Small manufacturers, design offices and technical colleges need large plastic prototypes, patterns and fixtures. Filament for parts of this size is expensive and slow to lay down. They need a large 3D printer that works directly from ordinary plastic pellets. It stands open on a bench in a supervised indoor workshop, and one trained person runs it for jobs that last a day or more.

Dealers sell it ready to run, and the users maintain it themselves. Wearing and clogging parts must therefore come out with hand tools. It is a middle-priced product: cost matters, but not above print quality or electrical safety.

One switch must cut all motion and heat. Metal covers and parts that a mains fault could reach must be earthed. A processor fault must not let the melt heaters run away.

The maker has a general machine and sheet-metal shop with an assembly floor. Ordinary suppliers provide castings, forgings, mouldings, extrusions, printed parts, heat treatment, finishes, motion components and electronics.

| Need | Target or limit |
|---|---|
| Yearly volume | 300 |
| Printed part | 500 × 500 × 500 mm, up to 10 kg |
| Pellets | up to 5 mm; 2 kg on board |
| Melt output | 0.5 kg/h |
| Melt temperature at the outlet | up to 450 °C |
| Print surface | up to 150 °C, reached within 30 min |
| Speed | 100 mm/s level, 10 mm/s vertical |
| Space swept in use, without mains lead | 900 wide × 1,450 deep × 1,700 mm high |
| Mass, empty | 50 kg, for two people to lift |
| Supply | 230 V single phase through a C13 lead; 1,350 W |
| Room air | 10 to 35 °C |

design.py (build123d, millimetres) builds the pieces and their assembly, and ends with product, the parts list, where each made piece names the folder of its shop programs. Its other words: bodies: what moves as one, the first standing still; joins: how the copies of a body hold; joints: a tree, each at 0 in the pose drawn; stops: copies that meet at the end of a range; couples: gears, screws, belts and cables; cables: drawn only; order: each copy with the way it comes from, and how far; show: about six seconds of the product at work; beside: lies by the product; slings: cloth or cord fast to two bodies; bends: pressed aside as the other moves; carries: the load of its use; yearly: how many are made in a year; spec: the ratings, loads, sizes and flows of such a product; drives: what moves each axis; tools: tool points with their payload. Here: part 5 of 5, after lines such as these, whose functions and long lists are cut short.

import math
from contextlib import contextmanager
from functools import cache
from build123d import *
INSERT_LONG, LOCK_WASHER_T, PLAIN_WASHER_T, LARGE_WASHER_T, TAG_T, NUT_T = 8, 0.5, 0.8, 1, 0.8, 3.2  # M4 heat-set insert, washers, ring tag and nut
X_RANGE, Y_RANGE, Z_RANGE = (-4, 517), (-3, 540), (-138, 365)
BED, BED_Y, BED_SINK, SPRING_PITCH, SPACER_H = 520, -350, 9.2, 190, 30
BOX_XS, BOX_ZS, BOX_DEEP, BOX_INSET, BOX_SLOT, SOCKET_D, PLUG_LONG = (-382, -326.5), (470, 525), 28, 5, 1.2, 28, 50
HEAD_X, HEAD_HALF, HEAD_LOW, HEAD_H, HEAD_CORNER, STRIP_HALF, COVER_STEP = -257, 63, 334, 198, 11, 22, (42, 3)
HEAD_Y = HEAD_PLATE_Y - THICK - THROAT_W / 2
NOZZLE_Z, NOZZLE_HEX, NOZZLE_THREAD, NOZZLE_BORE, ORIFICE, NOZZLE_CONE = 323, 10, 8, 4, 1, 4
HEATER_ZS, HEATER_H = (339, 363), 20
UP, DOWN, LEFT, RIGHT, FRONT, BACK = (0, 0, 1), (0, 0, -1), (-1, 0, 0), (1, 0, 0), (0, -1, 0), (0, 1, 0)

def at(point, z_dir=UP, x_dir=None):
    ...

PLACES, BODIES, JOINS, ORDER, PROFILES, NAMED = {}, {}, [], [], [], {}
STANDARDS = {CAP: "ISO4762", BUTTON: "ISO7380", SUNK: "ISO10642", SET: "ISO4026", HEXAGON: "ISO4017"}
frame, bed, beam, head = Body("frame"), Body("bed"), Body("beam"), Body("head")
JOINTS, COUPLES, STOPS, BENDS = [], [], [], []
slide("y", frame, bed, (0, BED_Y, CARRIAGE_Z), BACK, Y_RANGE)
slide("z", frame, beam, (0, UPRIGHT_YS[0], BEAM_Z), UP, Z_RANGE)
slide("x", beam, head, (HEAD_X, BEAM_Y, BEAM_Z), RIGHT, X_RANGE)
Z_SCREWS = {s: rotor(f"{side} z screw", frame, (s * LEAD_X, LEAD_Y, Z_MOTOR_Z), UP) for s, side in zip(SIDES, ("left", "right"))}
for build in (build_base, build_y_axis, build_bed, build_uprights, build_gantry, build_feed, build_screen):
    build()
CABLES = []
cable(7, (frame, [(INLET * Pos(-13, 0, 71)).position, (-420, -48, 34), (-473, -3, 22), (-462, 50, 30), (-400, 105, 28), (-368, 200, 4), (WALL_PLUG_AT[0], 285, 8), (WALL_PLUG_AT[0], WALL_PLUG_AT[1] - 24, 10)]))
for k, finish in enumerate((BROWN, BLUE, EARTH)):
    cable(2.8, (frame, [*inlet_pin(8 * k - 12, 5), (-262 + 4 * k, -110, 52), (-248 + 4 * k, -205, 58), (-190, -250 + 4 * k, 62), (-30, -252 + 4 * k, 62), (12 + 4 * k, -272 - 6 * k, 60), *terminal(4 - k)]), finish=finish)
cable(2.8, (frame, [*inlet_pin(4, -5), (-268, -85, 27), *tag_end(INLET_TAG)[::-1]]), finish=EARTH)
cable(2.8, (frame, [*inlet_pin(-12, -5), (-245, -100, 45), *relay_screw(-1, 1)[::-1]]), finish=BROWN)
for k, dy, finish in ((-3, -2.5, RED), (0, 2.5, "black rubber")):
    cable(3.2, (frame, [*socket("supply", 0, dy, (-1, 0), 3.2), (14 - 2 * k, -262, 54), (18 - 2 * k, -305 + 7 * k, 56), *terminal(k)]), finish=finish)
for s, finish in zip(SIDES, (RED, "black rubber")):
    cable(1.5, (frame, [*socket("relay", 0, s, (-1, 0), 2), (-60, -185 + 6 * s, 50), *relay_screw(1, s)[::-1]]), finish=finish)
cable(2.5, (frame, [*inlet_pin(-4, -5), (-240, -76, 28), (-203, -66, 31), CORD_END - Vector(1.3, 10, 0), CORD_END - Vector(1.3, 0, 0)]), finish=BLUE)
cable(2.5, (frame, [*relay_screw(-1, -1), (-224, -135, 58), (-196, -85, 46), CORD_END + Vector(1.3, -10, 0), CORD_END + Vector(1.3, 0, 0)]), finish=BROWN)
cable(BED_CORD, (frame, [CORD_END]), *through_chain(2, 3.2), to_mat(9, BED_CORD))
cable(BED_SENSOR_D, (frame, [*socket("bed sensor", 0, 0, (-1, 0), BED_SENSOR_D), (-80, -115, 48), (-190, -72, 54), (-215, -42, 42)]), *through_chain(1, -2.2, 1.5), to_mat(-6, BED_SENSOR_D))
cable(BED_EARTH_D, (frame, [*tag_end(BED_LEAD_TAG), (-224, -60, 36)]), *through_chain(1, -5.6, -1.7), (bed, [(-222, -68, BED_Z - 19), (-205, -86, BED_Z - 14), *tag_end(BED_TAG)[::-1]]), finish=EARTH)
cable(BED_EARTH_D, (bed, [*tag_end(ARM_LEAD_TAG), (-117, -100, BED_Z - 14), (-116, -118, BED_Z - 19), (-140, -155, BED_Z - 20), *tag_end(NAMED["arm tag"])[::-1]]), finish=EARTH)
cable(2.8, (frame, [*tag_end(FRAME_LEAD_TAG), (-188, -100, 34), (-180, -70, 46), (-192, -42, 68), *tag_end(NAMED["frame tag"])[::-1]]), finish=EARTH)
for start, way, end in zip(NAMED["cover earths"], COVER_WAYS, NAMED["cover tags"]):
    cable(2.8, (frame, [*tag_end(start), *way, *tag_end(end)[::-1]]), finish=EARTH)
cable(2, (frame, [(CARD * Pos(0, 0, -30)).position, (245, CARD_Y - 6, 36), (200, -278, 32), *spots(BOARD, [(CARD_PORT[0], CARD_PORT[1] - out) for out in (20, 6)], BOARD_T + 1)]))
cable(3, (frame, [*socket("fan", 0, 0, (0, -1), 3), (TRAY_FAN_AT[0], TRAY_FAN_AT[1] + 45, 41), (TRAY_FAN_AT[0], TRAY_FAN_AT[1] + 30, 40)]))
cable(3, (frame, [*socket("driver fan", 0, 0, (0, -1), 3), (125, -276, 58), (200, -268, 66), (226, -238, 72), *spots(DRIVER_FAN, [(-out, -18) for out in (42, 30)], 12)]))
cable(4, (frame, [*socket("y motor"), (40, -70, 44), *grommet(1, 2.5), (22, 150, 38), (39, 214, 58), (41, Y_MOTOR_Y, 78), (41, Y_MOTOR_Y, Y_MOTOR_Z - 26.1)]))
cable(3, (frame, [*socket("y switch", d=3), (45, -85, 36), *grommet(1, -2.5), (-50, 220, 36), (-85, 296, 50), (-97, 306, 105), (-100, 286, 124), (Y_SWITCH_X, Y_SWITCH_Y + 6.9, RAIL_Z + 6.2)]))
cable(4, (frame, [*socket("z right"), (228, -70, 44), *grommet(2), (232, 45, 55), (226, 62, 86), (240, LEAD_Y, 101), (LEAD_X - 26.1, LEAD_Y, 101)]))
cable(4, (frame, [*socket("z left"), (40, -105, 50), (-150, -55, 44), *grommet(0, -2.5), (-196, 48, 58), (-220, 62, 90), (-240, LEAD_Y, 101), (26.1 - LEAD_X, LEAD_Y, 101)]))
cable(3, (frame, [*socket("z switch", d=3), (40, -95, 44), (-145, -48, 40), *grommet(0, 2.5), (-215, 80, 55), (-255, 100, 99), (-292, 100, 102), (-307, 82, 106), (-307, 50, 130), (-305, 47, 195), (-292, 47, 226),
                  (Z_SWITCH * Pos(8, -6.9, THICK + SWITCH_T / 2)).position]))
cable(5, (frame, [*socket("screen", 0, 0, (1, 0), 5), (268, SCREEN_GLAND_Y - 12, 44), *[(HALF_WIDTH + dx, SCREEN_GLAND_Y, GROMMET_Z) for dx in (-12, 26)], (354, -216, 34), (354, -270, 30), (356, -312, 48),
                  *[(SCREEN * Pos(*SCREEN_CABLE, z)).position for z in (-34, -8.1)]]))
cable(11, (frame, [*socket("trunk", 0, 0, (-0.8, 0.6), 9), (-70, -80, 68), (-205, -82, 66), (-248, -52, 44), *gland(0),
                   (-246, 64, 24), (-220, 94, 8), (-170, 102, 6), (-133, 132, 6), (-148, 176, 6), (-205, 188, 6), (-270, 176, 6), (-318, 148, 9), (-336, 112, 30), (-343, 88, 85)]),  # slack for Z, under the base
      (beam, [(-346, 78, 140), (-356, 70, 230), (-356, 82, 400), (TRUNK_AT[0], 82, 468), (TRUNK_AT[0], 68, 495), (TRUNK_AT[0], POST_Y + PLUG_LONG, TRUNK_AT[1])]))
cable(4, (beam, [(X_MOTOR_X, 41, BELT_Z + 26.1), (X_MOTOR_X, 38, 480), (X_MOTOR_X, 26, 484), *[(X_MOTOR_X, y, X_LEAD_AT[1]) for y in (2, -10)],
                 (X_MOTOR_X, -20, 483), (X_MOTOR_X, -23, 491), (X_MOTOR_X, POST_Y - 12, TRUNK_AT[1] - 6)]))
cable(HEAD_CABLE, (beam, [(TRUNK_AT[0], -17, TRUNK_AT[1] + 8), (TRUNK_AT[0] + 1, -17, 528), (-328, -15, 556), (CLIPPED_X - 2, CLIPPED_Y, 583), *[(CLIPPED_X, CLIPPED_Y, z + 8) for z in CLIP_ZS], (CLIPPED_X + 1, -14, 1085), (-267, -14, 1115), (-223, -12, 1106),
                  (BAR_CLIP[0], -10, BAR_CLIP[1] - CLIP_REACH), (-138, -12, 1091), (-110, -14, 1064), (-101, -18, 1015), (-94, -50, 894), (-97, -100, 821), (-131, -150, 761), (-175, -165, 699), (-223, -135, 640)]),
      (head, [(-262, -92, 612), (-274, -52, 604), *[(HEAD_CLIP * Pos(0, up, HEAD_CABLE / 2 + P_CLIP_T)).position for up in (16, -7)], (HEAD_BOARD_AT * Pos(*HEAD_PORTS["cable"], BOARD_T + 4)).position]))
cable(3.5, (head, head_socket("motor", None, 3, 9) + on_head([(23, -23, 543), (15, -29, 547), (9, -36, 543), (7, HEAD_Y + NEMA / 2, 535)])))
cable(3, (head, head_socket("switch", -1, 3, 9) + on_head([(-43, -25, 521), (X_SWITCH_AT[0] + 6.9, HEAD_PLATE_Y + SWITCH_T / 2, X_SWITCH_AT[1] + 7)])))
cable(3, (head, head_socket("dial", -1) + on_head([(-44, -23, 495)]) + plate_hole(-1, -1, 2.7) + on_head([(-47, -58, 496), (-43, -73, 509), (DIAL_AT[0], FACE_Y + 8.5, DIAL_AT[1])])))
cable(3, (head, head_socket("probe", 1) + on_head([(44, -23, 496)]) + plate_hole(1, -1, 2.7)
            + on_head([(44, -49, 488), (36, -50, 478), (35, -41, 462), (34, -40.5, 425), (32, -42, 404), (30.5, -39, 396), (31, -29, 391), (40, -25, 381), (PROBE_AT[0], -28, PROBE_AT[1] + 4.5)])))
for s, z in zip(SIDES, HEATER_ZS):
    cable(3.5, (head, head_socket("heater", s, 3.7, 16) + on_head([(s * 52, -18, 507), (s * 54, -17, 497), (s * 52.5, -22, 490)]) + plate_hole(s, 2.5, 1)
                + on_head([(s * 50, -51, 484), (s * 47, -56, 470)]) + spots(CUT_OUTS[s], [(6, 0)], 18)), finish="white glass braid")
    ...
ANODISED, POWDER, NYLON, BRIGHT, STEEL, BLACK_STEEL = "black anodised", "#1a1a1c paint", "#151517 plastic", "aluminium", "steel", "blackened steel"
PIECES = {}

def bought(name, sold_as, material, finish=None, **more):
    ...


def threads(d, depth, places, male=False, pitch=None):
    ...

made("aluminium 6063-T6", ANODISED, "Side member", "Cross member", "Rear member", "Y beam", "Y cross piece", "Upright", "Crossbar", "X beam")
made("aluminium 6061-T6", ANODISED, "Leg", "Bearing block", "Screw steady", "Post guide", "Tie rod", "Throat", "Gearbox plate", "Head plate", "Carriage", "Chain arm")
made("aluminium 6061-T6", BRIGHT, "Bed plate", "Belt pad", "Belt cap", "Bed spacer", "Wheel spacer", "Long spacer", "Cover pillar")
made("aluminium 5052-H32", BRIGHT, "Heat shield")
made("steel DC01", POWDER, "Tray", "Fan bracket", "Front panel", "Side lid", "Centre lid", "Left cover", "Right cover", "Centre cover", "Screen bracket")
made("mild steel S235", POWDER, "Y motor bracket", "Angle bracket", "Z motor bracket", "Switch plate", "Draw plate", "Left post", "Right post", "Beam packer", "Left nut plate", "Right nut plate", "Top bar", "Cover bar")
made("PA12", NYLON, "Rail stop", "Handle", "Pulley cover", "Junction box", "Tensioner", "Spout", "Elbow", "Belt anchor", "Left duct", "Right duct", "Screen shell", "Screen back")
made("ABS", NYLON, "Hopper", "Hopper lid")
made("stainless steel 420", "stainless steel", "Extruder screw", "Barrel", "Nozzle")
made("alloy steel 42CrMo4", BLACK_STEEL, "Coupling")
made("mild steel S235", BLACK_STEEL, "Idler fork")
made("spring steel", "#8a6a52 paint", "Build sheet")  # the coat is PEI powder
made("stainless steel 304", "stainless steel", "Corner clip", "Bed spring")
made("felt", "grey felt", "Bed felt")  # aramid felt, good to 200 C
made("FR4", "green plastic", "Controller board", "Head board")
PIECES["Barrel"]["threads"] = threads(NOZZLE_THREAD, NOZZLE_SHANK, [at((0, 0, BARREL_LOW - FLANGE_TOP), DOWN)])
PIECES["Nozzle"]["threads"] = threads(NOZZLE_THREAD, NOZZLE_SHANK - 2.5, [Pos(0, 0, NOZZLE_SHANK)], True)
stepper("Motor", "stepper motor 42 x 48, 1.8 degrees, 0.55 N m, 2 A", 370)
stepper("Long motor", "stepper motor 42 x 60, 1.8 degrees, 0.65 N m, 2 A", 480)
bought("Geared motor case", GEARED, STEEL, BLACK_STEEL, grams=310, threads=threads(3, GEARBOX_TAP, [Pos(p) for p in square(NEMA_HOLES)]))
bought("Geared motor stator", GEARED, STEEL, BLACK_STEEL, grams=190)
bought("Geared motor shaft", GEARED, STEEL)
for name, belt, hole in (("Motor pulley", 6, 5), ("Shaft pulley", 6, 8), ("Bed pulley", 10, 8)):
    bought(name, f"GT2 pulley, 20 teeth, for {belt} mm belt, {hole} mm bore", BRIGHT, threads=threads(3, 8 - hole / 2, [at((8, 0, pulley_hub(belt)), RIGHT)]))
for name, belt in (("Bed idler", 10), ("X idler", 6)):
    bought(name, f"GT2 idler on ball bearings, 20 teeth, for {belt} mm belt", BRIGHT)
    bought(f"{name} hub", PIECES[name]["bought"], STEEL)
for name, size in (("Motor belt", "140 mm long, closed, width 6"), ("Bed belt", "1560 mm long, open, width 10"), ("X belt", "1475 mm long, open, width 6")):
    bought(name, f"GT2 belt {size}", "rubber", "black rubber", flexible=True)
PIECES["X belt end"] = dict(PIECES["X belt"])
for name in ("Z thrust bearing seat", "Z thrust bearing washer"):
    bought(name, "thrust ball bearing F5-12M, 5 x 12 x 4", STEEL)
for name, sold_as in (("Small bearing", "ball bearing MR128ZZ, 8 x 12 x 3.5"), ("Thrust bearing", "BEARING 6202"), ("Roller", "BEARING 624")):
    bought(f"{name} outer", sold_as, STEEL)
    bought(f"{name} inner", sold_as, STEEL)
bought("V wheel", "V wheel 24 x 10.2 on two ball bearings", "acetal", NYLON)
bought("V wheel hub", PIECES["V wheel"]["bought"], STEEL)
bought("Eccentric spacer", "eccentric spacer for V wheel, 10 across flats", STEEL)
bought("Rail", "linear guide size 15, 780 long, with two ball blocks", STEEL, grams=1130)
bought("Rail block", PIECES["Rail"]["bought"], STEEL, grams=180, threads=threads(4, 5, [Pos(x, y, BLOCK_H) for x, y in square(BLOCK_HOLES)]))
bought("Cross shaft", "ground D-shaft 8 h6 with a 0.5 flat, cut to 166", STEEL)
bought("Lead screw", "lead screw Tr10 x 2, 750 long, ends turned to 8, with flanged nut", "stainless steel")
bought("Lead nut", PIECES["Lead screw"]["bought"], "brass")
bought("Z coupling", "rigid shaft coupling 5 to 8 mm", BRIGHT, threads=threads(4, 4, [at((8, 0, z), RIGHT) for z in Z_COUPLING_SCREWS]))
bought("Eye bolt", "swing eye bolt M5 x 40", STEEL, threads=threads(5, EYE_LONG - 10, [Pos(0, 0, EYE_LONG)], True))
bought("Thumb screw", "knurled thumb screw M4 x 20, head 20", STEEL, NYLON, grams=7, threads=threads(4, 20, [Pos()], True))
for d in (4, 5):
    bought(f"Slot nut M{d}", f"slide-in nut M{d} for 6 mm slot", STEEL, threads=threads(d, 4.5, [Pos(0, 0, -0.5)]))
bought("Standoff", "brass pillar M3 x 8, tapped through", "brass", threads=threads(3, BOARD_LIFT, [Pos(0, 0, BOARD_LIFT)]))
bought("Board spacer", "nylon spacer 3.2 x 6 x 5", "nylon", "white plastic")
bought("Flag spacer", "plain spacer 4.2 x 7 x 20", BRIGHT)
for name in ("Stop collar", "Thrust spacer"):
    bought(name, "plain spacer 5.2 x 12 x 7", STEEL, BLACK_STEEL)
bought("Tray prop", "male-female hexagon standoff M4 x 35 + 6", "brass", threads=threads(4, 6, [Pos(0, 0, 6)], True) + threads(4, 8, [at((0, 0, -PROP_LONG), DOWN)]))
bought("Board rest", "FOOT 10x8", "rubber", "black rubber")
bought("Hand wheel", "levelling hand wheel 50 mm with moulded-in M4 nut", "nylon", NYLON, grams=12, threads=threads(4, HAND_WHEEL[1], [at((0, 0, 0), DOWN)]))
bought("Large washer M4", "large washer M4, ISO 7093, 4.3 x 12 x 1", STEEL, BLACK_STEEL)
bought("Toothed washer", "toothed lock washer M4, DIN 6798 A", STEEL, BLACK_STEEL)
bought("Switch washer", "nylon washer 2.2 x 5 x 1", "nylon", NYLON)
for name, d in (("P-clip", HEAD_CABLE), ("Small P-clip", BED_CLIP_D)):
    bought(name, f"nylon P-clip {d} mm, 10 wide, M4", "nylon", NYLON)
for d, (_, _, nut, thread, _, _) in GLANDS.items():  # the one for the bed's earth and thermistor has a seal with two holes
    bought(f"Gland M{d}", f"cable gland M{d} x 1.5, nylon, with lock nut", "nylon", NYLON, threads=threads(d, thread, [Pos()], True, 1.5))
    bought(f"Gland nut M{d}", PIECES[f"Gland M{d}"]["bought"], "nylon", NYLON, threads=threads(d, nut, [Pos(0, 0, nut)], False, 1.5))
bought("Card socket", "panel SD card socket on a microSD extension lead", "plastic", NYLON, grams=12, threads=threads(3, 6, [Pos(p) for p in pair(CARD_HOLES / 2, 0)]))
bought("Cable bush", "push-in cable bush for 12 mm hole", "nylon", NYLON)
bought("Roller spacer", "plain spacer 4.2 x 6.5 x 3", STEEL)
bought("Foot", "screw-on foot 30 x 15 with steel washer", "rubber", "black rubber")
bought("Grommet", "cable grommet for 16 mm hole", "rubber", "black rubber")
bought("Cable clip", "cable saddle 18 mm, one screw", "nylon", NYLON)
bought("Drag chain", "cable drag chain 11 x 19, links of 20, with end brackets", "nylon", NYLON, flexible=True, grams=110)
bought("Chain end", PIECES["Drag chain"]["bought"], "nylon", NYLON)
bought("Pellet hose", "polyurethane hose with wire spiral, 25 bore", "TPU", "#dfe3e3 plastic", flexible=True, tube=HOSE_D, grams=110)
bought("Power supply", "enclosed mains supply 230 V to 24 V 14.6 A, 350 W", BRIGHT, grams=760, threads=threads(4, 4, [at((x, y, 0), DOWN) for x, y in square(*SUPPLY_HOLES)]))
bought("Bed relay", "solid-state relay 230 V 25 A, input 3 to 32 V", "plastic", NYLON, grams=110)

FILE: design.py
bought("Mains inlet", "C14 inlet with 10 A fuse and two-pole switch, snap-in", "plastic", NYLON, grams=30)
bought("Mains plug", "C13 connector of the mains cord, 10 A", "PVC", "black rubber", grams=35)
bought("Wall plug", "fused wall plug of the mains cord, 13 A", "plastic", NYLON, grams=55)
bought("Earth tag", "crimp ring tag for M4", "copper", "tin")
bought("Bed heater", "silicone heating mat 230 V 1000 W with thermistor, thermal fuse and sheathed silicone cord", "silicone", "#b5482a plastic", grams=520)
bought("Bed magnet", "flexible sheet magnet 1.5 mm for 150 C, self-adhesive, pull 800 N", "ferrite magnet", "black rubber", grams=1450)
bought("Band heater", "ceramic-insulated band heater 24 V 80 W with type K thermocouple", "stainless steel", grams=45, threads=threads(3, 4.2, [at((-0.75, -20, HEATER_H / 2), RIGHT)]))
bought("Thermal cut-out", "bimetal disc thermostat 75 C, opens when hot, reset by hand, 10 A, as thermal cut-out", "bakelite", NYLON, grams=6)
bought("Heat sink", "extruded heat sink 40 x 40 x 20 for a 40 mm fan, 1.3 K/W", BRIGHT)
bought("Stepper driver", "DRV8825 stepper driver module, 45 V 2.2 A, with heat sink 9 x 9 x 12", "FR4", "#6a3a9a plastic", grams=4)
bought("Tray fan", "axial fan 60 x 25, 24 V 2 W", "plastic", NYLON, grams=55)
bought("Throat fan", "axial fan 40 x 10, 24 V 1.5 W", "plastic", NYLON, grams=15)
bought("Blower", "blower 40 x 10, 24 V 2 W", "plastic", NYLON, grams=14)
bought("Bed probe", "bed-levelling touch probe 5 V", "plastic", NYLON, grams=12)
bought("Switch", "subminiature lever switch 30 V 1 A", "plastic", NYLON, grams=2)
bought("Switch lever", PIECES["Switch"]["bought"], "stainless spring steel 301", "stainless steel", flexible=True)

bought("Potentiometer", "rotary potentiometer 10k, 16 mm, 270 degrees", STEEL, grams=6, threads=threads(7, 6, [Pos(0, 0, 6)], True, 0.75))
bought("Dial shaft", PIECES["Potentiometer"]["bought"], BRIGHT)
bought("Dial nut", "panel nut M7 x 0.75", STEEL, BLACK_STEEL, threads=threads(7, 2, [Pos(0, 0, 2)], False, 0.75))
bought("Dial knob", "push-on knob 15 mm for 6 mm shaft", "plastic", "#1f9a62 plastic")
bought("Trunk connector", "round panel connector M28, 24 poles, 5 A, with its plug", "zinc", BLACK_STEEL, grams=85, threads=threads(SOCKET_D, 11, [Pos()], True, 1))
bought("Connector nut", "panel nut M28 x 1", "brass", BLACK_STEEL, threads=threads(SOCKET_D, 3, [Pos(0, 0, 3)], False, 1))
bought("Screen glass", "4.3 inch serial touch display 5 V with cover glass", "glass", "#08080a plastic", grams=18)
bought("Screen panel", PIECES["Screen glass"]["bought"], "glass", "#2b5a80 plastic", grams=70)
for name in PLACES.keys() - PIECES.keys():  # set screws, the switches' screws, and screws without a lock nut on head, beam and bed go in with threadlocker, but not the earth screw through carriage and chain arm: its thread carries the earth, and its toothed washers lock it
    kind, size = name.rsplit(" ", 1)
    standard = {**STANDARDS, "Tapping screw": "TAPPING", "Nut": "ISO4032", "Lock nut": "ISO10511", "Washer": "ISO7089", "Insert": "INSERT"}[kind]
    PIECES[name] = {"bought": f"{standard} {size}x{INSERT_LONG}", "finish": "brass"} if kind == "Insert" else {"bought": f"{standard} {size}", "finish": BLACK_STEEL}
for name in ("Button screw M5x60", "Button screw M3x30", "Cap screw M3x12"):  # the Z wheels', the junction box's and the hose clamps' screws are bright
    PIECES[name]["finish"] = "zinc steel"

MIDDLE_X, MIDDLE_Y, FIRST_LAYER = -HEAD_X, round(HEAD_Y - BED_Y), Z_RANGE[0] + 0.5
LAP = [(MIDDLE_X + 150 * i, MIDDLE_Y + 150 * j) for i, j in ((1, -1), (1, 1), (-1, 1), (-1, -1))]

product = {
    "name": "Pellet-fed 3D printer",
    "yearly": 300,
    "pieces": dict(sorted(PIECES.items())),
    "bodies": BODIES,
    "joins": JOINS,
    "joints": JOINTS,
    "stops": STOPS,
    "couples": COUPLES,
    "bends": BENDS,
    "slings": [["Pellet hose-1", "beam", "head"], ["Drag chain-1", "frame", "bed"]],
    "cables": CABLES,
    "beside": ["Wall plug-1"],
    "drives": [
        {"joint": "x", "by": NAMED["x"], "rated": 43, "peak": 86, "speed": 100},
        {"joint": "y", "by": NAMED["y"], "rated": 50, "peak": 100, "speed": 100},
        {"joint": "z", "by": NAMED["z", 1], "rated": 202, "peak": 404, "speed": 10},
        {"joint": "extruder", "by": NAMED["extruder"], "rated": 3.2, "peak": 6.5, "speed": 360},
    ],
    "tools": [{"on": "Nozzle-1", "at": [HEAD_X, HEAD_Y, NOZZLE_Z], "payload_kg": 0.1}],  # the head holds only its charge of melt
    "carries": [{"on": ["Build sheet-1"], "newtons": 100}, {"on": ["Hopper-1"], "newtons": 20}],
    "order": ORDER,
    "show": [
        {"move": {"x": LAP[-1][0], "y": LAP[-1][1], "z": FIRST_LAYER}, "seconds": 1.5},
        *[{"move": {"x": x, "y": y, "extruder": 360 * (k + 1)}, "seconds": 0.9, "steady": True} for k, (x, y) in enumerate(LAP)],
        {"move": {"x": MIDDLE_X, "y": 0, "z": 200}, "seconds": 1.5},
    ],
    "spec": {
        "grams": 42000,
        "volts": 230,
        "watts": 1350,
        "hot": {"Band heater-1": 360, "Band heater-2": 450, "Bed heater-1": 150},
    },
}
